We build industrial trucks from plate and sheet and sell them through dealers. Their warehouse customers now ask for a driverless pallet stacker that works among people, and we have none to offer.

1. Lift 1,500 kg, with its centre 600 mm from the forks' heel, onto beams up to 1,800 mm high, and 700 kg onto beams at 3,200 mm.
2. Handle pallets 1,000 mm wide and 1,200 mm deep, with three runners, no boards across the bottom, 710 mm between the outer blocks and openings 100 mm high. They stand in single rows, 100 mm apart.
3. Pass doorways 1,300 mm wide and 3,000 mm high with the lift down. Length at most 2,600 mm.
4. Weigh at most 1,350 kg empty, for the customers' goods lifts.
5. Travel laden at 1.0 m/s on the main routes and lift the full load at 70 mm/s.
6. Keep its drive on dry indoor concrete that is up to 5 mm out of level under the truck.
7. Meet ISO 3691-4, with an emergency stop in reach from either side.
8. Let a warehouse hand take over and drive it on foot.
9. Work an eight-hour day on 24 V, charging itself in pauses at the posts that dealers already install. Their two contacts press on the truck's side, 47 mm apart, midway 508 mm above the floor. An infrared eye sits 148 mm below that middle.
10. We expect to sell 150 a year.
11. Parts and labour should stay under €24,000 a truck. No single tool may cost more than €5,000, and final assembly has two fitters and one hoist.

**Design reasoning**

**Where 1,500 kg comes down**

The load's weight is 14.7 kN, 600 mm ahead of the forks' heel. A counterbalanced truck with its front axle 200 mm behind the heel must balance 1,500 × 0.8 = 1,200 kg·m. Forks of 1,150 leave 1,450 of body within the length limit, so its own mass acts about 0.53 m behind that axle. It would weigh some 2,300 kg, against 1,350 allowed.

Legs must therefore reach under the load. Straddling legs 100 wide don't fit a 100 mm gap between pallets. The pallets are open below, so the legs go under the forks. The load rollers pivot 605 ahead of the heel, which puts the load's centre 5 inside them.

**Forks that hide the legs**

The forks are 680 over the outside, which leaves 15 a side between the blocks. Lowered, they stand 86 high in openings of 100. Each is an inverted channel of 6 mm S355, 180 by 60, over a leg 140 wide and 50 high.

At the heel each fork bends with 7.36 kN × 0.6 m = 4.4 kN·m. The bare channel would see 385 MPa, above yield. A bar of 10 by 45 inside each flange brings that to 167 MPa.

I estimate that 500 kg of the truck rests on the load rollers. With the load, each of the four carries 500 kg against a rating of 700. Tandem rockers share it. The leg sees about 160 MPa at the mast's screw holes.

**Two stages under a three-metre door**

A single-stage mast needs over 3.1 m of travel plus the carriage's roller spread of 540, which is too tall for the door. Two stages with 1,750 of ram stroke and chains that double it lift the forks to 3,586. The top plate stands at 2,517 when down. A third stage would add rails, rollers and cost for height that nobody asked for.

The rails are channel, 100 by 45 by 15, the inner pair of S355 and the outer pair of S450. Load and moving parts bend the outer pair with about 13.4 kN·m, or about 116 MPa.

The rollers' tracks are the weak spot. The rams stand 858 behind the load's centre, so each inner-mast roller takes 14.7 × 0.858 / 0.54 / 2 = 11.7 kN, or about 12.4 with the moving parts' weight. On 25 mm of tread that is 720 MPa standing, and 810 with a quarter added for travel. I want at most 750 on S355. These rollers run in the outer rails, which are therefore S450. Its tensile strength is at least 550 MPa against 470, so I allow 750 × 550 / 470 = 880 there.

Two 40 mm rams stand behind the rails, so a person driving by hand sees the forks' tips between them. They lift twice the load and carriage plus the inner mast, by estimate 3,450 kg: 33.8 kN / 2,513 mm² = 13.5 MPa, under a relief setting of 16. Rams of 30 would need 24 MPa. Six litres a minute raise the rams at 40 mm/s and the forks at 80.

**One driven corner and one sprung one**

The drive wheel stands 170 to one side and a castor 255 to the other. A wheel on the centreline would need two castors. Here one is enough, and the pump unit fits above it.

About 7 kN rests on this end, 60% of it on the drive wheel. The castor is preloaded to 3 kN and then gives up to 6 mm, so a 5 mm high spot under it can't lift the drive wheel clear.

Rolling 2,700 kg at 2% resistance takes 530 N, or 61 N·m at the 230 wheel. The 5.2 N m motor through a bevel pair alone would give 27. A spur stage of 17 to 89 before the 7 to 37 bevel pair makes 27.7 to 1, which gives about 135 N·m after losses. At 2,750 rpm the truck runs at 1.2 m/s.

Turning the wheel on the spot with all 7 kN on it takes roughly 0.6 × 7,000 × 0.07 / 2.8 = 105 N·m. The steering motor, through 40 to 1 and then 6 to 1, gives 250.

**A ring seat that welding can't warp**

The whole drive hangs from a bought slewing ring. Its seat is faced into a 25 mm plate with nothing welded to it, held by three M16 screws on sleeves over ledges in the skirt. The ring is located by pins, and the steering motor's pilot hole is bored in the same set-up as their holes. The gear centres come out at 189 without adjustment.

**Moving among people**

A safety scanner and a rubber edge guard the drive end, so this end leads on the main routes. Forks first, the truck creeps at 0.3 m/s. With 0.6 m/s² of braking it stops in 0.3² / 1.2 = 75 mm plus reaction. A pallet covers 50 of the fork-tip sensors' 300, which leaves 0.58 s for reaction, to be measured.

Stop buttons sit on both sides of the head-height housing and on the deck. They open the contactors and separately remove the drives' torque enables, so the drives are dead even with a welded contactor. A clear guard screens the moving mast between the body and the housing. The tiller on the deck steers by wire.

**Power and the leads that move**

A lithium iron phosphate battery of 210 Ah holds 5.0 kWh in 80 kg. Controls take at most 182 W, or 1.5 kWh in eight hours. Ten minutes on a post at 100 A return 17 Ah.

The traction cables leave upward on the steering axis and cross in a slack loop, so ±90° only twists them. Carriage cables run over pulleys beside the chain sheaves. The pump's hose runs under the battery to a tee between the cylinders, with 100 mm bends.

**What 150 a year can pay for**

An injection tool for the hood would break the tooling limit. It is vacuum-formed ABS with 3° of draft. The gearbox case is grey iron, sand-cast round one core. Frame, mast and sheet covers are laser-cut, bent or sawn, then welded or screwed together, which needs no form tools. Pins, axles, glands and pistons are turned.

Motors, bevel pair, slewing ring, castor, wheels, power pack, battery and sensors are bought.

**Building and opening it**

The fitters add rockers and castor to the coated chassis. The drive unit is built on a bench and goes in from below. The nested mast, with cylinders and carriage, is hoisted in as one unit. Pump, bumper, deck and tiller follow, then housing and sensors, and last the battery and covers.

For service, six screws free the hood in front of pump and power panel. Three free the red cover over the control units. The battery slides out through a side door.

**The check**

1. Load and height: to be tested. The load chart allows 1,500 kg to a fork height of 2,000, 1,100 kg to 2,700 and 800 kg to 3,586. Its steps are estimates for mast bending and sideways stability. In travel the inner mast's rollers press their S450 tracks with 810 MPa against the 880 that I allow, the carriage's rollers their S355 ones with 744 against 750. Chart and track loads, all estimates, must be worked out before release.
2. Pallets and rows: the sizes fit, 15 a side and 14 in height; steering within that is to be tested. Pallets 800 wide don't fit.
3. Doorway and length: met at 1,160 wide, 2,646 high and 2,360 long, against 1,300, 3,000 and 2,600.
4. Mass: not shown. The 1,200 kg against 1,350 is an estimate; the model's masses must be summed and the first truck weighed.
5. Speeds: met by calculation, 1.2 m/s against 1.0 and 80 mm/s against 70. Forks first, or with the forks more than 300 up, the truck creeps at 0.3 m/s.
6. Uneven floor: 6 mm of castor travel against 5; grip to be tested.
7. ISO 3691-4: to be tested. The side stops, 1,757 up, stand above the 1,700 that ISO 13850 recommends and must swap places with the lamps at 1,627. The tip sensors miss a foot between the forks, so that end needs wider detection. The mast's top plate crosses the lidar's window with the forks about 160 to 310 up, and its two screw heads do so from 130. The inner mast's upper tie follows from about 515 to 810. Steering by the view that remains has to be proven, or the lidar moved.
8. Driving on foot: missed. The tiller carries all the controls, but fully lowered it ends about 30 short of the bumper's front, so the driver would have to reach over the bumper, which could run into his feet before the belly switch touches him. The controller therefore lets the truck drive by hand only with the tiller lowered far enough for its head, held straight, to lead the bumper. The short arm never gets there, so driving by hand stays locked until the arm is longer. Upright, the grips end about 30 below the housing, and any arm that leads the bumper lifts them beside it. Turned sideways they would then pass about 20 in front of it and could trap fingers, and the head may hide part of the screen. The arm's length, its turning range and the housing have to be worked out together, then tried on foot with room for the driver's stride. The model still has the short arm.
9. Charging contacts and eye: placed as asked, 47 apart, 508 up and 148 below, but about 150 inside the bumper's side; the dealers must say whether their posts reach that far. The eight-hour day is to be tested, once a shift's lifts and pauses are known.
10. Volume: not shown. The processes need few tools, but assembly hours must be worked out.
11. Cost: not costed. The hood's mould and the case's pattern also need quotes. Cut and bent plate, one castor, the formed hood and bought drives serve it. Bench-built units suit two fitters and one hoist.

design.py (build123d, millimetres) builds the pieces and their assembly, and ends with product, the parts list, where each made piece names the folder of its shop programs. Its other words: bodies: what moves as one, the first standing still; joins: how the copies of a body hold; joints: a tree, each at 0 in the pose drawn; stops: copies that meet at the end of a range; loops: pins that close a linkage; couples: gears, screws, belts and cables; rolls: how it runs on the floor; springs: their two ends; cables: drawn only; order: each copy with the way it comes from, and how far; show: about six seconds of the product at work; along: threaded on before the wire is fixed; carries: the load of its use; yearly: how many are made in a year; spec: the ratings, loads, sizes and flows of such a product; drives: what moves each axis; tools: tool points with their payload. Part 1 of 6:

FILE: design.py
"""Driverless pallet stacker, 1500 kg, two-stage mast. x runs from the fork face toward the drive end."""
import math
from functools import cache

from build123d import *


SIDES = (-1, 1)
PITCH = {3: 0.5, 4: 0.7, 5: 0.8, 6: 1.0, 8: 1.25, 10: 1.5, 12: 1.75, 16: 2.0, 20: 2.5}  # metric coarse threads
CLEAR = {3: 3.4, 4: 4.5, 5: 5.5, 6: 6.6, 8: 9, 10: 11, 12: 13.5, 16: 17.5}  # clearance holes, ISO 273
CLIP = {12: (11.5, 1, 3.3, 1.8, 1.7, 3.3), 20: (19, 1.2, 4, 2.6, 2, 3.6), 25: (23.9, 1.2, 4.4, 3, 2, 4.2), 30: (28.6, 1.5, 5, 3.5, 2, 4.2)}  # DIN 471: groove, thick, lug, wide, eye, gap
B6204, B6005, B6206 = (20, 47, 14), (25, 47, 12), (30, 62, 16)  # ball bearings: bore, outside, width
T30206, T32005 = (30, 62, 17.25, 16, 14), (25, 47, 15, 15, 11.5)  # taper roller bearings: bore, outside, width, cone, cup
TAPER_BORE, TAPER_OD, TAPER_W, CONE_W, CUP_W = T30206
SEAT = 0.01  # k6 shafts stand this much over a bearing's bore, and N7 seats under its outside
CUP_SEAT, PINION_CUP_SEAT = TAPER_OD - 0.06, T32005[1] - 0.04  # the cups sit tight, as in a wheel hub
CLINCH = {5: (6.4, 8.7, 2), 6: (8.7, 11, 4)}  # self-clinching nuts: hole, body, height
SLEEVE_D, GUARD_SLEEVE_D = 9, 10  # metal sleeves carry the screws' pull through plastics
WASHER, LARGE_WASHER = (6.4, 12, 1.6), (6.4, 18, 1.6)  # ISO 7089 and ISO 7093, M6
DOWEL_D, TIGHT = 8, 0.02  # m6 dowels are driven into holes reamed this much under size
DOWEL_TIGHT, DOWEL_FREE = DOWEL_D - TIGHT, DOWEL_D + TIGHT
PLUG_THREAD, PLUG_SEAL = (12, 1.5), (12.2, 16, 1.5)  # screw plugs DIN 908 and their rings DIN 7603
SUNK_HEAD = 13.44  # ISO 10642 M6
EDGE_BREAK = 0.3  # on the cut edges of the outer plates, where a hand meets them

# Forks, 680 over the outside, for open-bottomed three-runner pallets of 1200 x 1000 (ISO 6780) with 710 between their outer blocks
FORK_L, FORK_W, FORK_H, FORK_T, FORK_BEND = 1150, 180, 60, 6, 8
FORK_Y, FORK_TOP, FORK_HEEL = 250, 86, 80
NOSE_L, NOSE_W, NOSE_H, NOSE_SEAM = 110, 100, 26, 2.2  # the tapered tip; it runs out flush with the flanges, at a V for the weld
RIB_T, RIB_H = 10, 45  # bars inside the flanges
TIP_Z, TIP_SUNK = 67, 2

# Legs and tandem load rollers
AXLE_X, ROLLER_D, ROLLER_W, TANDEM = -605, 80, 70, 55
LEG_W, LEG_Z0, LEG_Z1, CHEEK_T, LEG_TIP = 100, 28, 78, 20, -715
PIVOT_Z, PIVOT_D, BUSH_D, AXLE_HOLE, SPRING_PIN = 50, 20, 23, 20, (5, 50)
ROCKER_T, ROCKER_END, ROCKER_H, ROCK, SHIM_T = 12, 100, 22, 4, 2
LEG_X0 = AXLE_X + ROCKER_END * math.cos(math.radians(ROCK)) + ROCKER_H * math.sin(math.radians(ROCK))  # its end stops the rockers

# Body
BODY_X0, BODY_X1, BODY_Y, SHELL_T = 288, 950, 410, 6
CORNER_R, BOW_R, BOW_ANGLE = 130, 1400, 12
BODY_Z0, SKIRT_Z, STEP_Z, DECK_Z = 68, 306, 882, 912
STEP_X, HOOD_X = 565, 705
INSIDE_Y = BODY_Y - SHELL_T
WHEEL_NOTCH, STRAP_NOTCH = (0, 10.5, 110), (-7.5, -5.7, 130)  # from and to in degrees along the bow, height
WALL_T, BULKHEAD_X, MIDWALL_X = 10, 305, 560
BAY_X = MIDWALL_X + WALL_T  # the drive compartment begins here
FLOOR_Z, FLOOR_T, FLOOR_GAP = 173, 10, 1.5  # hose and encoder lead run under the battery; its floor stands clear of the shell on each side
DRIVE_PLATE_Z, DRIVE_PLATE_T, RING_SEAT_D, RING_SEAT_DEEP = 347, 25, 294, 1  # the slewing ring's seat is faced into its underside
DRIVE_PLATE_TOP, RING_SEAT_Z = DRIVE_PLATE_Z + DRIVE_PLATE_T, DRIVE_PLATE_Z + RING_SEAT_DEEP
DRIVE_MOUNTS, MOUNT_SLEEVE = [(605, -80), (835, -80), (785, 374)], (17, 32)  # it is bolted on three sleeves, so the weldment can't warp it
LEDGE_T, LEDGE_Y, LEDGE_END = 20, (-55, 352), 865  # the castor's shelf and the far ledge, welded inside the skirt: their inner edges, and the ledge's end
SHEET_T = 3  # covers and housings
BRIDGE_X, BRIDGE_Z, TONGUE_R = 540, DECK_Z - SHEET_T - WALL_T, 75  # the plate under the deck
DECK_SCREWS = [(x, y) for x in (590, 680) for y in (-370, 370)]
LID_SCREWS = [(552, y) for y in (-300, 0, 300)]
DECK_STOP = (640, -170)
DISCONNECT_W, DISCONNECT_L, DISCONNECT_H, DISCONNECT_STUDS = 56, 64, 70, (-13, 13)  # the battery switch under the deck stop's knob
CABLE_SLOT, TRIM_T = (-110, 392, 850, 885), 2  # through the mid wall, lined with rubber
HOOD_T, HOOD_DRAFT, HOOD_EDGE, HOOD_GAP = 4, 3, 28, 1
BROW_X, BROW_SLOPE, BROW_R = 835, 27, 160  # the hood's top falls away toward the front
SCOOP_Y, SCOOP_X, SCOOP_R = 150, 845, 22  # room for the lowered tiller
LIP_AT, LIP_R, LIP_SLOPES = (915, 850), 70, (12, 62)  # the scoop's floor rolls over into the front
FACET_AT, FACET_ANGLE, FACET_LEAN = (878, 370, 340), 47, 0.8  # a flat on each corner, which widens from this point toward the top
HOOD_SCREWS = [(686, z) for z in (385, 590, 795)]
TAB_L, TAB_LAP, TAB_W, TAB_T = 52, 32, 32, 5  # its lap is bent to the hood's draft and bonded in
CONTACT_X, CONTACT_Z, CONTACT_L, CONTACT_H, CONTACT_T = 533, 508, 234, 94, 12  # charging plate
BAR_X, BAR_L, BAR_W, BAR_T, BAR_PITCH, BAR_SUNK = -8, 140, 22, 10, 47, 6
BAR_STUDS = (-50, 0)
CONTACT_SCREWS = [(x, z) for x in (-102, 102) for z in (-30, 30)]
LINK_X, LINK_Z, LINK_L, LINK_H, LINK_T, LINK_SCREWS = 534, 360, 76, 45, 10, (-30, 30)  # infrared link to the charger
BATTERY_X0, BATTERY_X1, BATTERY_Y, BATTERY_H = 356, 552, 325, 565  # it slides out through the door in the far side
SLIDE_X, SLIDE_W, SLIDE_T, SLIDE_SCREWS, SLIDE_SLEEVE_D = (380, 528), 40, 10, (-150, 150), 16  # acetal runners
BATTERY_Z = FLOOR_Z + FLOOR_T + SLIDE_T
BATTERY_SCREWS = [(x, y) for x in SLIDE_X for y in (-347, 347)]
PLUG_X, PLUG_Y, PLUG_L, PLUG_W, PLUG_H = (404, 494), 40, 90, (68, 86), 38  # charge plug of 160 A and traction plug of 320 A, DIN 43589
PLUG_Z = BATTERY_Z + BATTERY_H + PLUG_H / 2 + 2
DOOR_X, DOOR_Z, DOOR_LAP, DOOR_T, DOOR_POST_T = (350, 558), (FLOOR_Z + FLOOR_T, 805), 28, 4, 20
DOOR_SCREWS = [(sum(DOOR_X) / 2 + x, z + s * DOOR_LAP / 2) for x in (-90, 0, 90) for z, s in zip(DOOR_Z, SIDES)]

# Bumper
BUMPER_X0, BUMPER_X1, BUMPER_Y, BUMPER_R, BUMPER_BOW, BUMPER_ANGLE = 850, 1210, 580, 230, 2500, 6
EDGE_T, EDGE_Z0, EDGE_Z1, HOOP_T, BUMPER_T = 28, 58, 94, 4, 10
LUG_T, LUG_W, LUG_H, LUG_X, LUG_ANGLES = 25, 50, 70, 765, (-6.6, 11.6)
SCANNER_X, STAND_H, STAND_SCREWS, SCANNER_SCREWS = 1052, 36, (-58, 58), (-20, 20)
EDGE_LEAD, CONDUIT_X, CONDUIT_D, CONDUIT_WALL = (1150, -60, 80), (915, 1135), 14, 2  # the safety edge's lead runs in a tube under the plate
CONDUIT_Z = BODY_Z0 - BUMPER_T - CONDUIT_D / 2

# Mast
MAST_X, MAST_Y, RAIL_D, RAIL_W, RAIL_T, RAIL_GAP = 170, 335, 100, 45, 15, 5
RAIL_X1 = MAST_X + RAIL_D / 2
INNER_Y = MAST_Y - RAIL_W - RAIL_GAP
CARRIAGE_Y = INNER_Y - RAIL_W - RAIL_GAP
FOOT_X0, FOOT_T = 105, 20
FOOT_Z = LEG_Z1 + FOOT_T
OUTER_TOP, INNER_Z0, INNER_TOP, CAP_T, CAP_X1 = 2488, FOOT_Z + 4, 2492, 25, 303  # at travel height the cap stays under the lidar's window
STROKE = 1750  # of the rams; the forks rise twice as far
RAIL_HOLE_D, RAIL_HOLE_Z = 25, 2465  # for greasing the tracks
TIE_T, TIE_BEND, TIE_X0 = 12, 20, 200
TOP_TIE_X, TOP_TIE_Z, MID_TIE_Z = 388, (2215, 2395), (660, 780)
INNER_TIES, INNER_TIE_H = (190, 640, 2240), 100
FOOT_SCREWS = [(x, y) for x in (234, 282) for y in (-218, 218)]
TIE_SCREWS = [(y, z) for y in (-290, -110, 110, 290) for z in (690, 750)]  # the outer ones hold the mast upright, the inner ones the chain anchors
MAST_ROLLERS, CARRIAGE_ROLLERS, MAST_ROLLER_D = (150, 690), (140, 680), 69.6  # 10.5 kN on a carriage roller at rated load, 665 MPa on its 25 of tread
STUB_D, STUB_PILOT, STUB_SEAT, STUB_SHOULDER, STUB_RING = 30, 20, 8, 8, 18
WEB_AT, RIM_CLEAR = RAIL_GAP + RAIL_W - RAIL_T, 2  # from a stub's root to the web that it faces, and from the roller's rim to that web
THRUST_M, THRUST_L, THRUST_KEY, KEY_HOLE, KEY_SINK, SIDE_PLAY = 20, 18, 6, 7.5, 8.5, 0.5  # a bronze screw in each stub guides on the web; a key through the stub sets it
LIMIT_Y, LIMIT_Z, LIMIT_L, LIMIT_SUNK = 308, MAST_ROLLERS[1] + STROKE, 30, 0.5  # the top switch senses the upper roller's tread from the flange that it doesn't bear on
LIMIT_X = RAIL_X1 - RAIL_T + LIMIT_SUNK
LOW_Z, LOW_LIFT, LOW_GAP, CAM_X, CAM_T = 820, 150, 2, 288, 15  # the low switch faces the inner mast's cam from rest to this lift, and nothing above it
POST_BAR_T, POST_BAR_W, POST_BAR_L, POST_BARS = 22, 40, 80, (1000, 1420)

# Lift cylinders and chains
RAM_X, RAM_Y, RAM_D, BARREL_D, BARREL_BORE = 258, 275, 40, 60, 50  # the barrel is honed cylinder tube, bore H8
BASE_H, BASE_PILOT, BASE_SPIGOT, PORT_Z = 50, 25, 8, 25
BARREL_Z0, BARREL_Z1 = FOOT_Z + BASE_H, 2050
COLLAR_D, COLLAR_H, COLLAR_SOCKET, GLAND_THREAD, GLAND_IN, GLAND_HEAD = 70, 52, 10, 56, 34, 30  # M56 x 2
DRAIN_R, BAND, RAM_LEAD = BARREL_D / 2 - 1.5, (47, 10, 25), (2, 13)  # the drain plug's spot face; the guide band's groove; length and angle of the seals' lead-in
BLEED_Z, BLEED_R, ROD_SEAL_OD = 14, COLLAR_D / 2 - 0.8, 48  # the bleed screw's spot face, just under the gland
WIPER_Z, WIPER_OD, WIPER_H, WIPER_LIP_D = 24, 48, 4, 45.5  # wiper 40 x 48 x 4; its lip stands out through a retaining bore to ISO 6195
COLLAR_Z = BARREL_Z1 - COLLAR_SOCKET
GLAND_Z = COLLAR_Z + COLLAR_H
PISTON_Z = BARREL_Z0 + BASE_SPIGOT
RAM_Z = GLAND_Z - GLAND_IN - STROKE  # the piston's shoulder meets the gland at full lift
STAY_Z, STAY_Y, STAY_T = 1960, 320, 10
CHAIN_Y, SHEAVE_X, SHEAVE_Z, SHEAVE_D, SHEAVE_W, CHAIN_H = 150, 200, 2405, 100, 38, 15
CHAIN_R = (SHEAVE_D + CHAIN_H) / 2
HANGER_T, PULLEY_W = 15, 16
SHEAVE_SHIM_T, SHEAVE_PLAY = 1.5, 1  # end play between the welded and coated hangers
HANGER_Y = (SHEAVE_W + SHEAVE_PLAY) / 2 + SHEAVE_SHIM_T
PULLEY_Y = CHAIN_Y + HANGER_Y + HANGER_T + 1 + PULLEY_W / 2
ANCHOR_Z, ANCHOR_T, ANCHOR_THREAD, ANCHOR_HEAD = 710, 20, 95, 36  # 60 of take-up at each end of a chain, 3% of its length in all
REEL_AT, REEL_SCREWS, TEE_SCREWS = (155, 60), (-42, 42), [(RAM_X + 16 * s, 13 * s) for s in SIDES]  # draw-wire encoder and oil tee

# Carriage
BACK_T, BACK_TOP, BACK_KNEE, BACK_TOP_Y = 25, 492, 270, 288
WINDOW_Y, WINDOW_Z = 215, (235, 415)
SIDE_T, SHELF_Z, SHELF_X1 = 20, 430, 180
GUSSET_T, GUSSET_L, GUSSET_TOP = 15, 75, 232  # one on each flange of each fork
CLAMP_AT, CLAMP_REACH = (SHEAVE_X - CHAIN_R + 15, 562), 15  # spring-loaded anchors keep the reeved cables taut
FLAP_Y, FLAP_Z, FLAP_W, FLAP_L, FLAP_T, HEEL_SWITCH_Z = 275, 215, 50, 115, 0.8, 125
CAMERA_WAY, FORK_WAY = (116, 0), (86, 178)  # cable holes in the shelf
CAMERA_SCREWS, JUNCTION_SCREWS = [(62, y) for y in (-35, 35)], [(95, y) for y in (-130, -50)]

# Drive unit, about the steering axis
STEER_X, STEER_Y, STEER_RANGE = 750, 170, 90
WHEEL_D, WHEEL_W, WHEEL_PCD = 230, 70, 76
WHEEL_Z = WHEEL_D / 2
SPUR_M, MOTOR_TEETH, SPUR_TEETH, SPUR_Z, SPUR_W = 1.5, 17, 89, 272, 20
COLUMN_Y = -SPUR_M * (MOTOR_TEETH + SPUR_TEETH) / 2
BEVEL_M, BEVEL_TEETH, CROWN_TEETH, BEVEL_FACE = 3.5, 7, 37, 22
PAN_Z, PAN_FLOOR, FLANGE_Z, CASE_TOP, PAN_R, CASE_WALL, CASE_DRAFT, CASE_FILLET = 241, 257, 280, 295, 71, 8, 1.5, 4
COLUMN_D, FLARE_D, FLARE_R, CASE_RIB, DRUM_R, RIM_R = 74, 120, 20, (66, 15, 10), 70, 88  # the rib's reach, and its thickness at root and edge
CUP_BACKS, CARTRIDGE_D, CARTRIDGE_FLANGE, CARTRIDGE_T, CARTRIDGE_PCD, CARTRIDGE_SEAT = (209, 249), 56, 84, 6, 72, 255  # the bevel pinion's bearing housing
PINION_SEAL = (32, 50, 7)  # DIN 3760, under the lower bearing: bore, outside, width
HUB_Z = CUP_BACKS[1] + T32005[2]  # the spur wheel stands on the upper cone
NOSE_Y, CUP_Y, DRUM_Y, CROWN_BACK, COVER_Y = -22, -36, -42, -110, -120  # along the wheel shaft
SEAL_BORE, SEAL_OD, SEAL_W, HUB_Y, HUB_T = 35, 52, 7, -5, 14
CUP_SHIM, LEAD_IN = 0.5, 1  # shims set the taper bearings' play, the bevel pinion's depth and the pair's backlash
CASE_SCREWS = [(s * x, y) for x, y in ((45, 35), (84, -30), (71, -127)) for s in SIDES]
CASE_DOWELS, OIL_HOLES, COVER_PCD = [(-62, 5), (88, -75)], [(0, 57), (0, -57)], 160  # drain below, vented filler above
STEER_M, PINION_TEETH, GEAR_TEETH, GEAR_T = 3, 18, 108, 23
GEAR_TOP, PINION_Z, PINION_T = CASE_TOP + GEAR_T, CASE_TOP + 1, GEAR_T + 2
STEER_CENTRES = STEER_M * (PINION_TEETH + GEAR_TEETH) / 2
PINION_Y = STEER_Y - STEER_CENTRES
SPIGOT_H, STEER_PILOT, RING_DOWEL_D = 4, 62, 10  # a spigot centres the gear in the slewing ring; a dowel, a diamond pin and a bored pilot place ring and motor on the plate
RING_DOWEL_L, DIAMOND_D, DIAMOND_L, DIAMOND_LAND, DIAMOND_W = 35, 9.9, 11, 1.5, 7  # the diamond's lands face the steering mesh; toward the dowel it gives 0.3 each way
DIAMOND_COLLAR, COLLAR_ROOM = (14, 2.5), (15, 3)  # diameter and height of its collar, and of the counterbore that the ring closes over it
MOTOR_Z = GEAR_TOP + SPIGOT_H
ENCODER_ANGLE, ENCODER_H, ENCODER_SCREWS = 125, 50, (-42, 42)  # the absolute encoder meshes with the steering gear
RING_BORE, RING_RACE, RING_OD, RING_INNER_PCD, RING_OUTER_PCD = 200, 242, 290, 218, 268
STOP_R, STOP_OUT, FIXED_STOP_R, FIXED_STOP_D, STOP_ANGLE = 150.5, 12, 154, 16, 102.5  # the pins meet 3.5 degrees beyond the range
HOME_R, HOME_GAP, HOME_L = 168, 2, 60  # the home switch's axis stands 23 from the slewing ring and its face 14 over the gear, so it senses only its flag
FLAG_W, FLAG_R, FLAG_SCREW = 16, (146.5, 174), (0, 152.5)  # the flag lies between the two stop pins
MOTOR_D, MOTOR_H, MOTOR_FLANGE, MOTOR_FLANGE_T, MOTOR_PCD, MOTOR_PILOT = 150, 230, 194, 12, 174, 60
BRAKE_D, BRAKE_H, BRAKE_PCD = 128, 48, 112
STEER_FLANGE, STEER_SCREWS = 100, [(x, y) for x in (-40, 40) for y in (-40, 40)]
CASTOR_AT, CASTOR_D, CASTOR_W, CASTOR_H, CASTOR_TRAIL = (745, -255), 150, 58, 278, 35
CASTOR_PIVOT, CASTOR_STOP, CASTOR_SWING = (45, CASTOR_D / 2), (20, 130), 4.5  # above 3 kN its arm gives, by 6 at most, so that the drive wheel keeps its load
CASTOR_SPRING, SPRING_Z = (40, 60, 72), 164  # bore, outside, fitted length
CASTOR_SHIMS = 2  # they come out as the drive wheel wears
LEDGE_Z = CASTOR_H + CASTOR_SHIMS * SHIM_T
CASTOR_SCREWS = [(x, y) for x in (-56, 56) for y in (-56, 56)]
SCANNER_WAY, HOSE_WAY = (875, -100), (650, -145)  # through the castor's shelf
HOSE_D, HOSE_BEND = 17, 100  # DN10 to EN 857 2SC, which bends to 90 on its inside
HOSE_BOW = (67, 31)  # run and rise of a branch hose's slack
OUTLET_Y, OUTLET_DROP = 105, 30  # the pump's outlet elbow points down, beside the tank
PUMP_AT, PUMP_SCREWS, TANK_SCREWS = (650, -285, 630), (-41, 41), [(x, y) for x in (-55, 55) for y in (-55, 55)]
PUMP_PLATE_SCREWS = [(PUMP_AT[1] + y, z) for y in (-79, 79) for z in (675, 765)]  # reached with the hood off

# Power panel and the control housing's back: each unit's middle (y, z), its width, height and depth
PANEL_T, PANEL_Y, PANEL_Z, UNIT_FOOT = 10, (-190, 395), (560, 845), 4
PANEL_SCREWS = [(y, z) for y in (-175, 380) for z in (575, 830)]
POWER_UNITS = {"Traction controller": (275, 730, 170, 190, 66), "Steering controller": (105, 740, 130, 160, 48), "Pump controller": (-110, 760, 110, 140, 55), "Main contactor": (-5, 775, 60, 100, 62),
               "Pump contactor": (-95, 625, 60, 100, 62), "Main fuse": (-10, 645, 80, 120, 30), "Terminal rail": (135, 598, 190, 70, 26)}
UNIT_Z, UNIT_H = 1778, 116  # this row faces the service opening
CONTROL_UNITS = {"Computer": (-165, UNIT_Z, 200, UNIT_H, 70), "Safety controller": (210, UNIT_Z, 110, UNIT_H, 100), "Network switch": (-25, UNIT_Z, 60, UNIT_H, 85),
                 "Converter": (117, UNIT_Z, 70, UNIT_H, 95), "Horn": (-140, 1580, 70, 90, 40)}
BOARD_AT, BOARD_L, BOARD_W, BOARD_T, BOARD_LIFT = (0, 1615), 110, 80, 1.6, 10  # behind the screen's opening
BOARD_PLUGS = [(x, y) for y in (30, -30) for x in (-33, -11, 11, 33)] + [(45, 0)]
BOARD_HOLES = [(x, y) for x in (-50, 50) for y in (-35, 35)]

# Control housing and sensor tower
HOUSING_X0, HOUSING_X1, HOUSING_Y, HOUSING_R, HOUSING_Z = 200, 540, 360, 80, (1494, 1870)
POST_X1, POST_Z, POST_FLANGE_Y = 318, 945, 295
BACK_X = POST_X1 - 2 * SHEET_T
BACK_SCREWS = [(y, z) for y in (-200, 0, 200) for z in (HOUSING_Z[0] + 21, HOUSING_Z[1] - 21)]
RED_X, RED_T, RED_GAP, RED_CUT = 412, 2, 0.3, (277, 185, 1702)  # cut: half widths below and above, top
RED_Z = (1608, HOUSING_Z[1] + RED_T)
RED_FLANGE_X, RED_FLANGE_Y, RED_SCREWS = 505, 260, [(520, y) for y in (-200, 0, 200)]  # the cover is screwed to the roof from above
SERVICE_Y, SERVICE_Z = 272, (1712, 1852)  # the opening behind the red cover
SCREEN_Z, SCREEN_W, SCREEN_H, SCREEN_CUT = 1615, 200, 140, (186, 126)  # 7 inch panel
BUTTON_X, STOP_Z, KEY_Z, SIDE_LAMP_Z, BUTTON_HOLE = 255, 1757, 1818, 1627, 22.3  # IEC 60947-5-1 panel holes
TRUNK_Y, BUTTON_Y, ENTRY_Z, LIDAR_PLUG_X = 326, 323, 1560, 440  # where cables enter
TRUNK_HOLE, LEAD_HOLE, GLAND_HOLE, BOX_HOLE, BOX_HOLE_X = 40, 20, 20.2, 25, 409  # for grommets and M20 cable glands
LEAD_WAYS, REEVED_WAYS = [(s * BUTTON_Y, z) for s in SIDES for z in (SIDE_LAMP_Z, STOP_Z, KEY_Z)], [(s * PULLEY_Y, ENTRY_Z) for s in SIDES]
HATCH_X, HATCH_Y, HATCH_LAP, HATCH_T = (352, 500), 270, 20, 2  # service opening in the housing's floor
HATCH_SCREWS = [(x + s * HATCH_LAP / 2, y) for x, s in zip(HATCH_X, SIDES) for y in (-150, 150)]
GUARD_T, GUARD_Y, GUARD_SCREWS = 4, 345, [(y, z) for y in (-322, 322) for z in (975, 1455)]
GUARD_Z, GUARD_GAP = STEP_Z - 12, 2  # it runs on through the lid and laps the bulkhead, so no finger reaches the mast (ISO 13857)
ANTENNAS, ANTENNA_D, ANTENNA_H, ANTENNA_STUD = [(440, s * 200) for s in SIDES], 50, 22, (16, 14)  # on the roof, one each side of the tower
TOWER_X, TOWER_D, TOWER_W, TOWER_FOOT_T = 417, 50, 80, 6
TOWER_SCREWS = [(TOWER_X + x, y) for x in (-25, 25) for y in (-62, 62)]
BOX_X1, BOX_Y, BOX_R, BOX_Z, LAMP_AT = 545, 130, 25, (2232, 2316), (512, 98)
BOX_SCREWS = [(y, BOX_Z[1] + 20) for y in (-100, 100)]  # tie the tower to the mast
EYE_X, EYE_SCREWS = 478, (-82, 82)  # obstacle camera
LIDAR_X, LIDAR_Z, LIDAR_STAND_T, LIDAR_STAND_Y = 487, 2490, 5, 65
LIDAR_STAND_SCREWS = [(y, z) for y in (-45, 45) for z in (2340, 2378)]
LIDAR_SCREWS, BEACON_SCREWS = [(x, y) for x in (-42, 42) for y in (-42, 42)], (-46, 46)

# Tiller: u runs from its upright axis toward the operator, v across
TILLER_X, TILLER_TURN, TILLER_RANGE, TILLER_PITCH = 750, 22, 90, 75
TURRET_D, TURRET_Z = 130, (915, 940)
TURRET_STOP_R, TURRET_STOP_D, SLOT_PLAY = 54, 10, 1
NECK_H, NECK_PCD = 70, 80  # bearing housing under the deck
HINGE_U, HINGE_Z, HINGE_D = -57, 1034, 12
ARM_W, ARM_T, ARM_WEB, ARM_L, ARM_TAIL, COVER_T = 60, 4, -23, 226, -28, 2  # about the pitch pin
YOKE_T, YOKE_V = 6, ARM_W / 2 + 1
PIN_HOLE, KNURL_D = HINGE_D + 0.2, HINGE_D + 0.28  # a knurl in the far cheek keeps the pitch pin, and so the sensor's zero, from turning
BUFFER = (ARM_WEB - HINGE_D / 2, (HINGE_D / 2 - ARM_WEB) * math.tan(math.radians(TILLER_PITCH / 2)))  # one pin stops both ends
STRUT_LOW, STRUT_HIGH = (24, -34), (6, 145)  # gas spring's eyes
HIGH_EYE_ROOM = 7  # between the sleeves in the bent arm, where the upper eye floats by 1.2
PITCH_SENSOR_V, PITCH_SENSOR_SCREWS, HUB_OUT = (-20, -9), [(-14.5, z) for z in (-9, 9)], 6
HEAD_SCREWS, HEAD_U, HEAD_LEAN = [(8, 188), (8, 212)], 9, 11
HEAD_ROWS = [(0, 64, 62), (45, 78, 74), (125, 108, 96), (190, 96, 82), (232, 84, 72)]  # along it, deep, wide
GRIP_D, GRIP_V, GRIP_LOW, GRIP_HIGH = 32, 180, 45, 188


# Features that the pieces are built from
WAY = {"x": Vector(1, 0, 0), "y": Vector(0, 1, 0), "z": Vector(0, 0, 1)}
SKETCH_ON = {"x": Plane.YZ, "y": Plane.XZ, "z": Plane.XY}
CUT = Mode.SUBTRACT


def polar(r, angle):
    return r * math.cos(math.radians(angle)), r * math.sin(math.radians(angle))


def pcd(d, count, first=0):
    return [polar(d / 2, first + 360 * k / count) for k in range(count)]


def moved_by(points, du, dv):
    return [(p[0] + du, p[1] + dv, *p[2:]) for p in points]


def outline(corners):
    """A sketch face through corners (u, v), or (u, v, radius) where it is rounded."""
    points, runs = [Vector(*c[:2]) for c in corners], []
    for k, (corner, here) in enumerate(zip(corners, points)):
        if len(corner) < 3 or not corner[2]:
            runs.append([here])
            continue
        back, on = (points[k - 1] - here).normalized(), (points[(k + 1) % len(points)] - here).normalized()
        half = math.acos(back.dot(on)) / 2
        reach = corner[2] / math.tan(half)
        runs.append([here + back * reach, here + (back + on).normalized() * corner[2] * (1 / math.sin(half) - 1), here + on * reach])
    edges = []
    for before, run in zip(runs[-1:] + runs, runs):
        if (run[0] - before[-1]).length > 1e-6:
            edges.append(Edge.make_line(before[-1], run[0]))
        if len(run) == 3:
            edges.append(Edge.make_three_point_arc(*run))
    return Face(Wire(edges))


def rect(u0, u1, v0, v1, r=0):
    return [(u0, v0, r), (u1, v0, r), (u1, v1, r), (u0, v1, r)]


def both_sides(half):
    """Corners given for u > 0, and their mirror images."""
    return half + [(-c[0], *c[1:]) for c in reversed(half) if c[0]]


def pad(axis, start, end, *sketches, mode=Mode.ADD):
    """Extrudes sketches from start to end along an axis. They are drawn in (y, z), (x, z) or (x, y)."""
    faces = [Pos(WAY[axis] * start) * (SKETCH_ON[axis] * (s if isinstance(s, Face) else outline(s))) for s in sketches]
    extrude(faces, amount=end - start, dir=WAY[axis], mode=mode)


def boss(axis, start, end, d, centres=((0, 0),), mode=Mode.ADD):
    pad(axis, start, end, *[Pos(*c) * Face(Wire.make_circle(d / 2)) for c in centres], mode=mode)


def holes(axis, start, end, d, centres=((0, 0),)):
    boss(axis, start, end, d, centres, CUT)


def blind(axis, face, depth, d, centres=((0, 0),)):
    """Drilled holes that end in the drill's point; depth is signed along the axis."""
    way = WAY[axis] * math.copysign(1, depth)
    drill = Solid.revolve(Plane.XZ * outline([(0, 0), (d / 2, 0), (d / 2, abs(depth)), (0, abs(depth) + 0.3 * d)]), 360, Axis.Z)
    add([Plane(SKETCH_ON[axis].from_local_coords(c) + WAY[axis] * face, z_dir=way) * drill for c in centres], mode=CUT)


def tapped(axis, face, depth, m, centres=((0, 0),)):
    """Blind threads, drilled three pitches deeper."""
    blind(axis, face, depth + math.copysign(3 * PITCH[m], depth), round(m - PITCH[m] + 0.01, 1), centres)
    holes(axis, face, face + depth, m, centres)


def lathe_corners(profile):
    """(radius, z) corners of a half section given as (diameter, z), or (diameter, z, chamfer)."""
    points, corners = [Vector(p[0] / 2, p[1]) for p in profile], []
    for k, (p, here) in enumerate(zip(profile, points)):
        near = [here + (q - here).normalized() * p[2] for q in (points[k - 1], points[(k + 1) % len(points)])] if len(p) > 2 else [here]
        corners += [(q.X, q.Y) for q in near]
    return corners


def turned(profile, axis="z", mode=Mode.ADD, centre=(0, 0)):
    """Revolves a half section about an axis."""
    origin = SKETCH_ON[axis].from_local_coords(centre)
    plane = Plane(origin, z_dir=WAY[axis])
    revolve(plane * (Plane.XZ * outline(lathe_corners(profile))), Axis(origin, WAY[axis]), mode=mode)


def seat(d, face, depth):
    """Half section of a bore with a lead-in; depth is signed along the axis."""
    return mouth(d, d + 2 * LEAD_IN, face, depth)


def mouth(d, wide, face, depth):
    """Half section of a hole with a countersink; depth is signed along the axis."""
    return [(0, face), (wide, face), (d, face + math.copysign((wide - d) / 2, depth)), (d, face + depth), (0, face + depth)]


def clip_groove(d, z, way=1):
    """Corners of a circlip's groove that begins at z, in the order of a profile that runs that way."""
    root, t = CLIP[round(d)][:2]
    return [(d, z), (root, z), (root, z + way * (t + 0.1)), (d, z + way * (t + 0.1))]


def folded(path, t, r):
    """The section of a bent plate. path is its right-hand face; r is the inside radius of each bend."""
    points = [Vector(*p) for p in path]
    ways = [(b - a).normalized() for a, b in zip(points, points[1:])]
    right, left = [], []
    for k, p in enumerate(points):
        before, after = ways[max(k - 1, 0)], ways[min(k, len(ways) - 1)]
        mitre = Vector(-before.Y - after.Y, before.X + after.X) * (t / (1 + before.dot(after)))
        turn = before.cross(after).Z
        right.append((p.X, p.Y, 0 if abs(turn) < 1e-9 else r + t * (turn > 0)))
        left.append((p.X + mitre.X, p.Y + mitre.Y, 0 if abs(turn) < 1e-9 else r + t * (turn < 0)))
    return right + left[::-1]


def break_edges(plate, t, size, all_round=False):
    """Chamfers the outline and the openings of a plate of thickness t on both faces; all_round: its corners and laser-cut holes too. Size 0 leaves the plate as cut."""
    beside = {}
    for face in plate.faces():
        for edge in face.edges():
            beside.setdefault(edge, []).append(face.normal_at(edge @ 0.5))
    cut = lambda edge: all_round and 2 * edge.radius >= t if edge.is_closed else all_round or abs(edge.length - t) > 1e-3
    rim = [edge for edge, ways in beside.items() if cut(edge) and abs(ways[0].dot(ways[-1])) < 0.5]
    if size:
        chamfer(rim, size)


def bowed_plan(x0, inset=0, front=BODY_X1, half=BODY_Y, corner=CORNER_R, bow=BOW_R, angle=BOW_ANGLE):
    """Plan of the drive end from x0: straight sides, round corners and a bowed front."""
    a = math.radians(angle)
    peak = front - inset + (bow - inset) * (1 / math.cos(a) - 1)
    y = half - inset
    return [(x0, -y), (peak - y * math.tan(a), -y, corner - inset), (peak, 0, bow - inset), (peak - y * math.tan(a), y, corner - inset), (x0, y)]


def bumper_plan(inset):
    return bowed_plan(BUMPER_X0, inset, BUMPER_X1, BUMPER_Y, BUMPER_R, BUMPER_BOW, BUMPER_ANGLE)


def on_bow(angle, inset):
    return moved_by([polar(BOW_R - inset, angle)], BODY_X1 - BOW_R, 0)[0]


def gear_sketch(module, teeth, backlash):
    """Involute teeth of 20 degrees, the first one on +u."""
    pitch = module * teeth / 2
    base, root, tip = pitch * math.cos(math.radians(20)), pitch - 1.25 * module, pitch + module
    involute = lambda r: math.tan(math.acos(base / r)) - math.acos(base / r)
    half = lambda r: math.degrees((math.pi * module / 2 - backlash) / (2 * pitch) + involute(pitch) - involute(max(r, base)))
    low, edges = max(base, root), []
    for k in range(teeth):
        at = 360 * k / teeth
        for s in SIDES:
            edges.append(Edge.make_three_point_arc(*[polar(r, at + s * half(r)) for r in (low, (low + tip) / 2, tip)]))
            if root < base:
                edges.append(Edge.make_line(polar(root, at + s * half(root)), polar(base, at + s * half(base))))
        edges.append(Edge.make_line(polar(tip, at - half(tip)), polar(tip, at + half(tip))))
        edges.append(Edge.make_line(polar(root, at + half(root)), polar(root, at + 360 / teeth - half(root))))
    return Face(Wire(edges))


def bevel_teeth(teeth, mate, shift, first):
    """Teeth of a bevel gear whose apex is the origin and whose heel lies toward +z, and its root cone as (diameter, z)."""
    cone = math.atan2(teeth, mate)
    length = BEVEL_M * math.hypot(teeth, mate) / 2
    pitch = length * math.tan(cone)  # of the equivalent spur gear
    base = pitch * math.cos(math.radians(20))
    involute = lambda r: math.tan(math.acos(base / r)) - math.acos(base / r)
    half = lambda r: (BEVEL_M * (math.pi / 2 + 0.728 * shift) - 0.12) / (2 * pitch) + involute(pitch) - involute(max(r, base))
    heights = [BEVEL_M * h for h in (shift - 1.5, shift - 0.9, shift - 0.45, shift, shift + 0.45, shift + 0.9)]
    flank = [((pitch + h) * math.cos(half(pitch + h)) - pitch, (pitch + h) * math.sin(half(pitch + h))) for h in heights]
    heel = lambda up, across: Vector(length * math.sin(cone) + up * math.cos(cone), across, length * math.cos(cone) - up * math.sin(cone))
    section = [heel(up, -across) for up, across in flank] + [heel(up, across) for up, across in reversed(flank)]
    toe = 1 - BEVEL_FACE / length
    tooth = Solid.make_loft([Wire.make_polygon([p * f for p in section]) for f in (toe, 1)], ruled=True)
    root = heel(BEVEL_M * (shift - 1.2), 0)
    return [Rot(0, 0, first + 360 * k / teeth) * tooth for k in range(teeth)], [(2 * root.X * f, root.Z * f) for f in (toe - 0.01, 1.01)]


def unit_screws(w, h):
    """Fixing holes of an electrical unit, about its middle."""
    return [(u, v) for u in ((-w / 2 + 10, w / 2 - 10) if w > 120 else (0,)) for v in (8 - h / 2, h / 2 - 8)]


def unit_holes(units):
    return [p for y, z, w, h, _ in units.values() for p in moved_by(unit_screws(w, h), y, z)]


# Chassis
@cache
def make_body_shell(edge_break=EDGE_BREAK):
    """Both red sides and the skirt, rolled from one plate."""
    with BuildPart() as shell:
        pad("z", BODY_Z0, DECK_Z, bowed_plan(BODY_X0))
        pad("z", BODY_Z0, DECK_Z, bowed_plan(BODY_X0, SHELL_T), mode=CUT)
        pad("y", -BODY_Y, BODY_Y, rect(HOOD_X, BODY_X1 + 1, SKIRT_Z, DECK_Z), rect(BODY_X0, STEP_X, STEP_Z, DECK_Z), mode=CUT)
        for start, end, top in (WHEEL_NOTCH, STRAP_NOTCH):
            pad("z", BODY_Z0, top, [on_bow(start, 20), on_bow(start, -20), on_bow(end, -20), on_bow(end, 20)], mode=CUT)
        holes("y", -BODY_Y, BODY_Y, CLEAR[5], HOOD_SCREWS)
        pad("y", -BODY_Y, 0, moved_by(rect(BAR_X + BAR_STUDS[0] - 16, BAR_X + BAR_STUDS[1] + 16, -38, 38, 8), CONTACT_X, CONTACT_Z), mode=CUT)
        holes("y", -BODY_Y, 0, 6, moved_by(CONTACT_SCREWS, CONTACT_X, CONTACT_Z))
        holes("y", -BODY_Y, 0, 4, [(LINK_X + x, LINK_Z) for x in LINK_SCREWS])
        holes("y", -BODY_Y, 0, 12, [(LINK_X, LINK_Z)])
        pad("y", 0, BODY_Y, rect(*DOOR_X, *DOOR_Z, 6), mode=CUT)
        holes("y", 0, BODY_Y, 6, DOOR_SCREWS)
        break_edges(shell, SHELL_T, edge_break)
    return shell.part


@cache
def make_door_post():
    """Takes the mast's pull from the bulkhead past the battery's door."""
    with BuildPart() as post:
        pad("z", DOOR_Z[0], STEP_Z, rect(BULKHEAD_X + WALL_T, DOOR_X[0], INSIDE_Y - DOOR_POST_T, INSIDE_Y))
    return post.part


@cache
def make_battery_door(edge_break=EDGE_BREAK):
    with BuildPart() as door:
        pad("y", 0, DOOR_T, rect(DOOR_X[0] - DOOR_LAP, DOOR_X[1] + DOOR_LAP, DOOR_Z[0] - DOOR_LAP, DOOR_Z[1] + DOOR_LAP, 12))
        holes("y", 0, DOOR_T, CLEAR[6], DOOR_SCREWS)
        break_edges(door, DOOR_T, edge_break)
    return door.part


@cache
def make_battery_slide():
    with BuildPart() as slide:
        pad("y", 4 - INSIDE_Y, INSIDE_Y - 4, rect(-SLIDE_W / 2, SLIDE_W / 2, 0, SLIDE_T))
        holes("z", 0, SLIDE_T, SLIDE_SLEEVE_D + 1, [(0, y) for x, y in BATTERY_SCREWS if x == SLIDE_X[0]])
        for y in SLIDE_SCREWS:
            turned(mouth(CLEAR[6], SUNK_HEAD + 1, SLIDE_T, -SLIDE_T), mode=CUT, centre=(0, y))
    return slide.part


@cache
def make_leg_bar():
    with BuildPart() as bar:
        pad("x", LEG_X0, MIDWALL_X, rect(-LEG_W / 2, LEG_W / 2, LEG_Z0, LEG_Z1))
        tapped("z", LEG_Z1, -26, 12, [(x, s * (FORK_Y - y)) for x, y in FOOT_SCREWS if y > 0 for s in SIDES])  # one bar serves both sides
    return bar.part


@cache
def make_leg_cheek(edge_break=EDGE_BREAK):
    with BuildPart() as cheek:
        pad("y", 0, CHEEK_T, [(LEG_TIP, LEG_Z0 + 22, 8), (LEG_TIP + 60, LEG_Z0, 20), (MIDWALL_X, LEG_Z0), (MIDWALL_X, LEG_Z1), (LEG_TIP, LEG_Z1, 8)])
        holes("y", 0, CHEEK_T, PIVOT_D, [(AXLE_X, PIVOT_Z)])
        holes("z", LEG_Z0, LEG_Z1, SPRING_PIN[0], [(AXLE_X, CHEEK_T / 2)])
        break_edges(cheek, CHEEK_T, edge_break)
    return cheek.part


@cache
def make_bulkhead(edge_break=EDGE_BREAK):
    with BuildPart() as wall:
        pad("x", 0, WALL_T, rect(-INSIDE_Y, INSIDE_Y, LEG_Z1, STEP_Z))
        holes("x", 0, WALL_T, CLEAR[12], TIE_SCREWS)
        pad("x", 0, WALL_T, rect(-20, 75, 105, 158, 15), rect(325, INSIDE_Y - DOOR_POST_T, 800, 850, 20), mode=CUT)  # hose and cable ways
        holes("x", 0, WALL_T, 12, [(0, LOW_Z)])
        break_edges(wall, WALL_T, edge_break)
    return wall.part


PUMP_BOLTS = [(PUMP_AT[1] + y, PUMP_AT[2]) for y in PUMP_SCREWS]


@cache
def make_pump_plate():
    with BuildPart() as plate:
        pad("x", 0, WALL_T, moved_by(rect(-92, 92, -26, 150, 8), *PUMP_AT[1:]))
        holes("x", 0, WALL_T, CLEAR[10], PUMP_BOLTS)
        holes("x", 0, WALL_T, CLEAR[8], PUMP_PLATE_SCREWS)
    return plate.part


@cache
def make_mid_wall(edge_break=EDGE_BREAK):
    with BuildPart() as wall:
        pad("x", 0, WALL_T, both_sides([(0, LEG_Z0), (340, LEG_Z0), (INSIDE_Y, BODY_Z0 + 10), (INSIDE_Y, BRIDGE_Z), (0, BRIDGE_Z)])[1:])
        pad("x", 0, WALL_T, rect(*CABLE_SLOT, 15), rect(HOSE_WAY[1] - 30, HOSE_WAY[1] + 17, 105, 158, 15), mode=CUT)  # cable and hose ways
        holes("x", 0, WALL_T, 20, PUMP_BOLTS)
        holes("x", 0, WALL_T, 8, PUMP_PLATE_SCREWS)
        holes("x", 0, WALL_T, 6, PANEL_SCREWS)
        break_edges(wall, WALL_T, edge_break)
    return wall.part


@cache
def make_battery_floor():
    with BuildPart() as floor:
        pad("z", 0, FLOOR_T, rect(BULKHEAD_X + WALL_T, MIDWALL_X, FLOOR_GAP - INSIDE_Y, INSIDE_Y - FLOOR_GAP))
        holes("z", 0, FLOOR_T, 10, BATTERY_SCREWS)
        holes("z", 0, FLOOR_T, 6, [(x, y) for x in SLIDE_X for y in SLIDE_SCREWS])
    return floor.part


RING_OUTER_SCREWS = moved_by(pcd(RING_OUTER_PCD, 8, 22.5), STEER_X, STEER_Y)
STEER_STOPS = moved_by([polar(FIXED_STOP_R, 90 + s * STOP_ANGLE) for s in SIDES], STEER_X, STEER_Y)
HOME_SWITCH, HOME_Z = (STEER_X, STEER_Y + HOME_R), GEAR_TOP + STOP_OUT + HOME_GAP  # over the steering gear's flag, when it runs straight
RING_DOWELS = moved_by(pcd(RING_OUTER_PCD, 2), STEER_X, STEER_Y)
ENCODER_AT = moved_by([polar(STEER_CENTRES, ENCODER_ANGLE)], STEER_X, STEER_Y)[0]
ENCODER_HOLES = moved_by([polar(r, ENCODER_ANGLE - 90) for r in ENCODER_SCREWS], *ENCODER_AT)
STEER_PILOTS = [(STEER_X, PINION_Y), ENCODER_AT]


def drive_plate_blank():
    x, near = moved_by(DRIVE_MOUNTS, 15, -25)[1]  # its corner clears the scanner's lead
    pad("z", 0, DRIVE_PLATE_T, bowed_plan(BAY_X + 5, 16))
    pad("z", 0, DRIVE_PLATE_T, [(BAY_X, near), (x, near, 25), (BODY_X1, STEER_Y - 50), (BODY_X1, BODY_Y), (BAY_X, BODY_Y)], mode=Mode.INTERSECT)
    holes("z", 0, DRIVE_PLATE_T, RING_BORE + 10, [(STEER_X, STEER_Y)])


@cache
def make_drive_plate():
    """The machined carrier of the slewing ring, the steering motor and the encoder; nothing is welded to it."""
    with BuildPart() as plate:
        drive_plate_blank()
        holes("z", 0, RING_SEAT_DEEP, RING_SEAT_D, [(STEER_X, STEER_Y)])
        holes("z", 0, DRIVE_PLATE_T, CLEAR[16], DRIVE_MOUNTS)
        for centre in STEER_PILOTS:
            turned(seat(STEER_PILOT, DRIVE_PLATE_T, -DRIVE_PLATE_T), mode=CUT, centre=centre)
        holes("z", 0, DRIVE_PLATE_T, RING_DOWEL_D - TIGHT, RING_DOWELS)
        holes("z", 0, RING_SEAT_DEEP + COLLAR_ROOM[1], COLLAR_ROOM[0], RING_DOWELS[1:])
        holes("z", 0, DRIVE_PLATE_T, CLEAR[10], RING_OUTER_SCREWS)
        holes("z", 0, DRIVE_PLATE_T, 8, moved_by(STEER_SCREWS, STEER_X, PINION_Y))
        holes("z", 0, DRIVE_PLATE_T, 6, ENCODER_HOLES)
        holes("z", 0, DRIVE_PLATE_T, FIXED_STOP_D - TIGHT, STEER_STOPS)
        holes("z", 0, DRIVE_PLATE_T, 12, [HOME_SWITCH])
    return plate.part


@cache
def make_drive_gusset():
    with BuildPart() as gusset:
        pad("y", 0, WALL_T, [(BAY_X, 120), (BAY_X + 30, 120), (840, LEDGE_Z - 30), (840, LEDGE_Z), (BAY_X + 15, LEDGE_Z), (BAY_X, LEDGE_Z - 15)])
    return gusset.part


def ledge(y0, y1, x1=BODY_X1):
    """A plate that follows the skirt's inside, with a gap for the weld at the bow."""
    pad("z", 0, LEDGE_T, bowed_plan(BAY_X, SHELL_T, BODY_X1 - 0.5))
    pad("z", 0, LEDGE_T, rect(BAY_X, x1, y0, y1), mode=Mode.INTERSECT)
    holes("z", 0, LEDGE_T, 16, [(x, y) for x, y in DRIVE_MOUNTS if y0 < y < y1])


@cache
def make_castor_shelf():
    with BuildPart() as shelf:
        ledge(-BODY_Y, LEDGE_Y[0])
        holes("z", 0, LEDGE_T, 10, moved_by(CASTOR_SCREWS, *CASTOR_AT))
        holes("z", 0, LEDGE_T, 24, [SCANNER_WAY])
        pad("z", 0, LEDGE_T, moved_by(rect(-30, 17, -30, 17, 15), *HOSE_WAY), mode=CUT)
    return shelf.part


@cache
def make_drive_ledge():
    with BuildPart() as plate:
        ledge(LEDGE_Y[1], BODY_Y, LEDGE_END)
    return plate.part


CASTOR_PLATE = rect(-72, 72, -72, 72, 10)


@cache
def make_castor_shim():
    with BuildPart() as shim:
        pad("z", 0, SHIM_T, CASTOR_PLATE)
        holes("z", 0, SHIM_T, CLEAR[10], CASTOR_SCREWS)
    return shim.part

def deck_plan(x0, y):
    """Between the sides, with a tongue round the tiller."""
    tip = TILLER_X + TONGUE_R
    return [(x0, -y), (HOOD_X - 1, -y), (HOOD_X - 1, -TONGUE_R), (tip, -TONGUE_R, 40), (tip, TONGUE_R, 40), (HOOD_X - 1, TONGUE_R), (HOOD_X - 1, y), (x0, y)]


def turret_slot(play, short=0):
    """The arc in which the turret's stop pin runs; short brings its ends in."""
    angle = TILLER_RANGE - math.degrees(short / TURRET_STOP_R)
    with BuildSketch() as slot:
        SlotArc(Edge.make_three_point_arc(*[polar(TURRET_STOP_R, a) for a in (-angle, 0, angle)]), TURRET_STOP_D + 2 * play)
    return Pos(TILLER_X, 0) * slot.face()


NECK_SCREWS = moved_by(pcd(NECK_PCD, 4, 45), TILLER_X, 0)


@cache
def make_tiller_bridge():
    with BuildPart() as bridge:
        pad("z", 0, WALL_T, deck_plan(BRIDGE_X, INSIDE_Y))
        pad("z", 0, WALL_T, turret_slot(SLOT_PLAY, SLOT_PLAY - 0.1), mode=CUT)
        holes("z", 0, WALL_T, 40, [(TILLER_X, 0)])
        pad("z", 0, WALL_T, moved_by(rect(-DISCONNECT_W / 2 - 3, DISCONNECT_W / 2 + 3, -DISCONNECT_L / 2 - 3, DISCONNECT_L / 2 + 13, 6), *DECK_STOP), mode=CUT)
        holes("z", 0, WALL_T, 6, NECK_SCREWS + DECK_SCREWS + LID_SCREWS)
    return bridge.part


@cache
def make_bumper_lug():
    with BuildPart() as lug:
        pad("z", 0, LUG_H, rect(-LUG_T / 2, LUG_T / 2, -LUG_W / 2, LUG_W / 2))
        tapped("z", 0, 20, 10)
        holes("x", -LUG_T / 2, LUG_T / 2, 8, [(0, 40)])  # earthing point
    return lug.part


LUG_PLACES = [(LUG_X, s * (INSIDE_Y - LUG_T / 2), s * 90) for s in SIDES] + [(*on_bow(a, SHELL_T + LUG_T / 2 + 0.25), a) for a in LUG_ANGLES]


# Covers
def hood_skin(inset, x0, z0):
    """The hood as a solid, inset from its outside; it is drawn off its tool along +x."""
    slope = math.tan(math.radians(HOOD_DRAFT))
    plan = bowed_plan(x0, inset + 1)
    plan = [(p[0], p[1] - (p[0] - HOOD_X) * slope * p[1] / (abs(p[1]) or 1), *p[2:]) for p in plan]
    top = lambda x: DECK_Z - inset - (x - HOOD_X) * slope
    far, brow = BODY_X1 + 40, BROW_X - inset * math.tan(math.radians((BROW_SLOPE + HOOD_DRAFT) / 2))
    side = [(x0, z0), (far, z0), (far, top(brow) - (far - brow) * math.tan(math.radians(BROW_SLOPE))), (brow, top(brow), BROW_R - inset), (x0, top(x0))]
    x, turn = SCOOP_X - inset, (LIP_SLOPES[1] - LIP_SLOPES[0]) / 2
    lip = moved_by([polar(inset / math.cos(math.radians(turn)), -90 - LIP_SLOPES[0] - turn)], *LIP_AT)[0]
    back, foot = moved_by([polar(-100, -LIP_SLOPES[0]), polar(200, -LIP_SLOPES[1])], *lip)
    with BuildPart() as scoop:
        pad("z", SKIRT_Z, DECK_Z + 60, [(x, -SCOOP_Y - inset, 45 + inset), (far + 60, -SCOOP_Y - 25 - inset), (far + 60, SCOOP_Y + 25 + inset), (x, SCOOP_Y + inset, 45 + inset)])
        pad("y", -BODY_Y, BODY_Y, [back, (*lip, LIP_R - inset), foot, (foot[0], DECK_Z + 60), (back[0], DECK_Z + 60)], mode=Mode.INTERSECT)
        floor = [f for f in scoop.faces() if f.normal_at().Z < -0.1]
        fillet([e for f in floor for e in f.edges() if e.center().X < foot[0] - 1 and sum(e in g.edges() for g in floor) == 1], SCOOP_R - 8 + inset)
    with BuildPart() as skin:
        pad("z", z0, DECK_Z + 20, plan)
        pad("y", -BODY_Y - 20, BODY_Y + 20, side, mode=Mode.INTERSECT)
        roof = [f for f in skin.faces() if f.normal_at().Z > 0.5]
        rim = [e for f in roof for e in f.edges() if e.center().X > x0 + 1 and sum(e in g.edges() for g in roof) == 1]
        fillet(rim, HOOD_EDGE - inset)
        for s in SIDES:
            out = Vector(*polar(1, s * FACET_ANGLE), math.tan(math.radians(FACET_LEAN))).normalized()
            split(bisect_by=Plane(Vector(FACET_AT[0], s * FACET_AT[1], FACET_AT[2]) - out * inset, z_dir=out), keep=Keep.BOTTOM)
        add(scoop.part, mode=CUT)
        fillet([e for e in skin.edges(Select.NEW)], 10 - inset)
    return skin.part


HOOD_NOTCH = rect(HOOD_X - 60, TILLER_X + TONGUE_R + 2, -TONGUE_R - 2, TONGUE_R + 2, 42)


@cache
def make_hood():
    outside, inside = hood_skin(0, HOOD_X + HOOD_GAP, SKIRT_Z + HOOD_GAP), hood_skin(HOOD_T, HOOD_X - 5, SKIRT_Z - 5)
    with BuildPart() as hood:
        add(outside)
        add(inside, mode=CUT)
        pad("z", DECK_Z - 30, DECK_Z + 1, HOOD_NOTCH, mode=CUT)
    return hood.part


@cache
def make_hood_tab():
    knee = (TAB_L - 14, 0)
    with BuildPart() as tab:
        pad("z", -TAB_W / 2, TAB_W / 2, folded([(-14, 0), knee, *moved_by([polar(TAB_LAP, HOOD_DRAFT)], *knee)], TAB_T, TAB_T))
        fillet(tab.edges().filter_by(Axis.Y).group_by(Axis.X)[0], 4)
        holes("y", 0, TAB_T, 5)
    return tab.part


@cache
def make_deck(edge_break=EDGE_BREAK):
    with BuildPart() as deck:
        pad("z", 0, SHEET_T, deck_plan(STEP_X + 1, INSIDE_Y - 1))
        pad("z", 0, SHEET_T, turret_slot(2 * SLOT_PLAY), mode=CUT)
        holes("z", 0, SHEET_T, 40, [(TILLER_X, 0)])
        holes("z", 0, SHEET_T, BUTTON_HOLE, [DECK_STOP])
        holes("z", 0, SHEET_T, CLEAR[6], DECK_SCREWS)
        break_edges(deck, SHEET_T, edge_break)
    return deck.part


@cache
def make_battery_lid(edge_break=EDGE_BREAK):
    x0, x1 = BODY_X0 + 2, STEP_X - 1
    with BuildPart() as lid:
        pad("x", x0, x1, folded([(BODY_Y, STEP_Z), (BODY_Y, DECK_Z), (-BODY_Y, DECK_Z), (-BODY_Y, STEP_Z)], SHEET_T, SHEET_T))
        pad("z", DECK_Z - SHEET_T, DECK_Z, rect(x0 - 10, POST_X1 + GUARD_T + GUARD_GAP, -GUARD_Y - GUARD_GAP, GUARD_Y + GUARD_GAP, 2), mode=CUT)  # round the mast guard
        holes("z", DECK_Z - SHEET_T, DECK_Z, CLEAR[6], LID_SCREWS)
        break_edges(lid, SHEET_T, edge_break)
    return lid.part


BAR_SEAT = rect(-BAR_L / 2 - 3.5, BAR_L / 2 + 3.5, -BAR_W / 2 - 0.2, BAR_W / 2 + 0.2, 3.5)
BAR_SCREWS = [(BAR_X + x, s * BAR_PITCH / 2) for x in BAR_STUDS for s in SIDES]


@cache
def make_contact_block():
    with BuildPart() as block:
        pad("z", 0, CONTACT_T, rect(-CONTACT_L / 2, CONTACT_L / 2, -CONTACT_H / 2, CONTACT_H / 2, 6))
        for s in SIDES:
            pad("z", CONTACT_T - BAR_SUNK, CONTACT_T, moved_by(BAR_SEAT, BAR_X, s * BAR_PITCH / 2), mode=CUT)
        holes("z", 0, CONTACT_T, SLEEVE_D + 0.1, CONTACT_SCREWS + BAR_SCREWS)
        holes("z", CONTACT_T - BAR_SUNK, CONTACT_T, WASHER[1] + 1, CONTACT_SCREWS)
    return block.part


@cache
def make_contact_bar():
    with BuildPart() as bar:
        pad("x", -BAR_L / 2, BAR_L / 2, rect(-BAR_W / 2, BAR_W / 2, 0, BAR_T))
        holes("z", 0, BAR_T, 6, [(x, 0) for x in BAR_STUDS])
    return bar.part


# Bumper
@cache
def make_bumper_plate(edge_break=EDGE_BREAK):
    with BuildPart() as plate:
        pad("z", 0, BUMPER_T, bumper_plan(EDGE_T + HOOP_T))
        pad("z", 0, BUMPER_T, bowed_plan(LUG_X - LUG_W / 2))  # its tails reach back under the skirt
        pad("z", 0, BUMPER_T, bowed_plan(LUG_X - LUG_W, SHELL_T + LUG_T + 3), mode=CUT)
        pad("z", 0, BUMPER_T, *[rect(900, 1030, s * 480 - 18, s * 480 + 18, 18) for s in SIDES], mode=CUT)  # hand holds
        holes("z", 0, BUMPER_T, CLEAR[10], [p[:2] for p in LUG_PLACES])
        holes("z", 0, BUMPER_T, 6, [(SCANNER_X, y) for y in STAND_SCREWS])
        holes("z", 0, BUMPER_T, 14, [EDGE_LEAD[:2]])
        break_edges(plate, BUMPER_T, edge_break, all_round=True)
    return plate.part
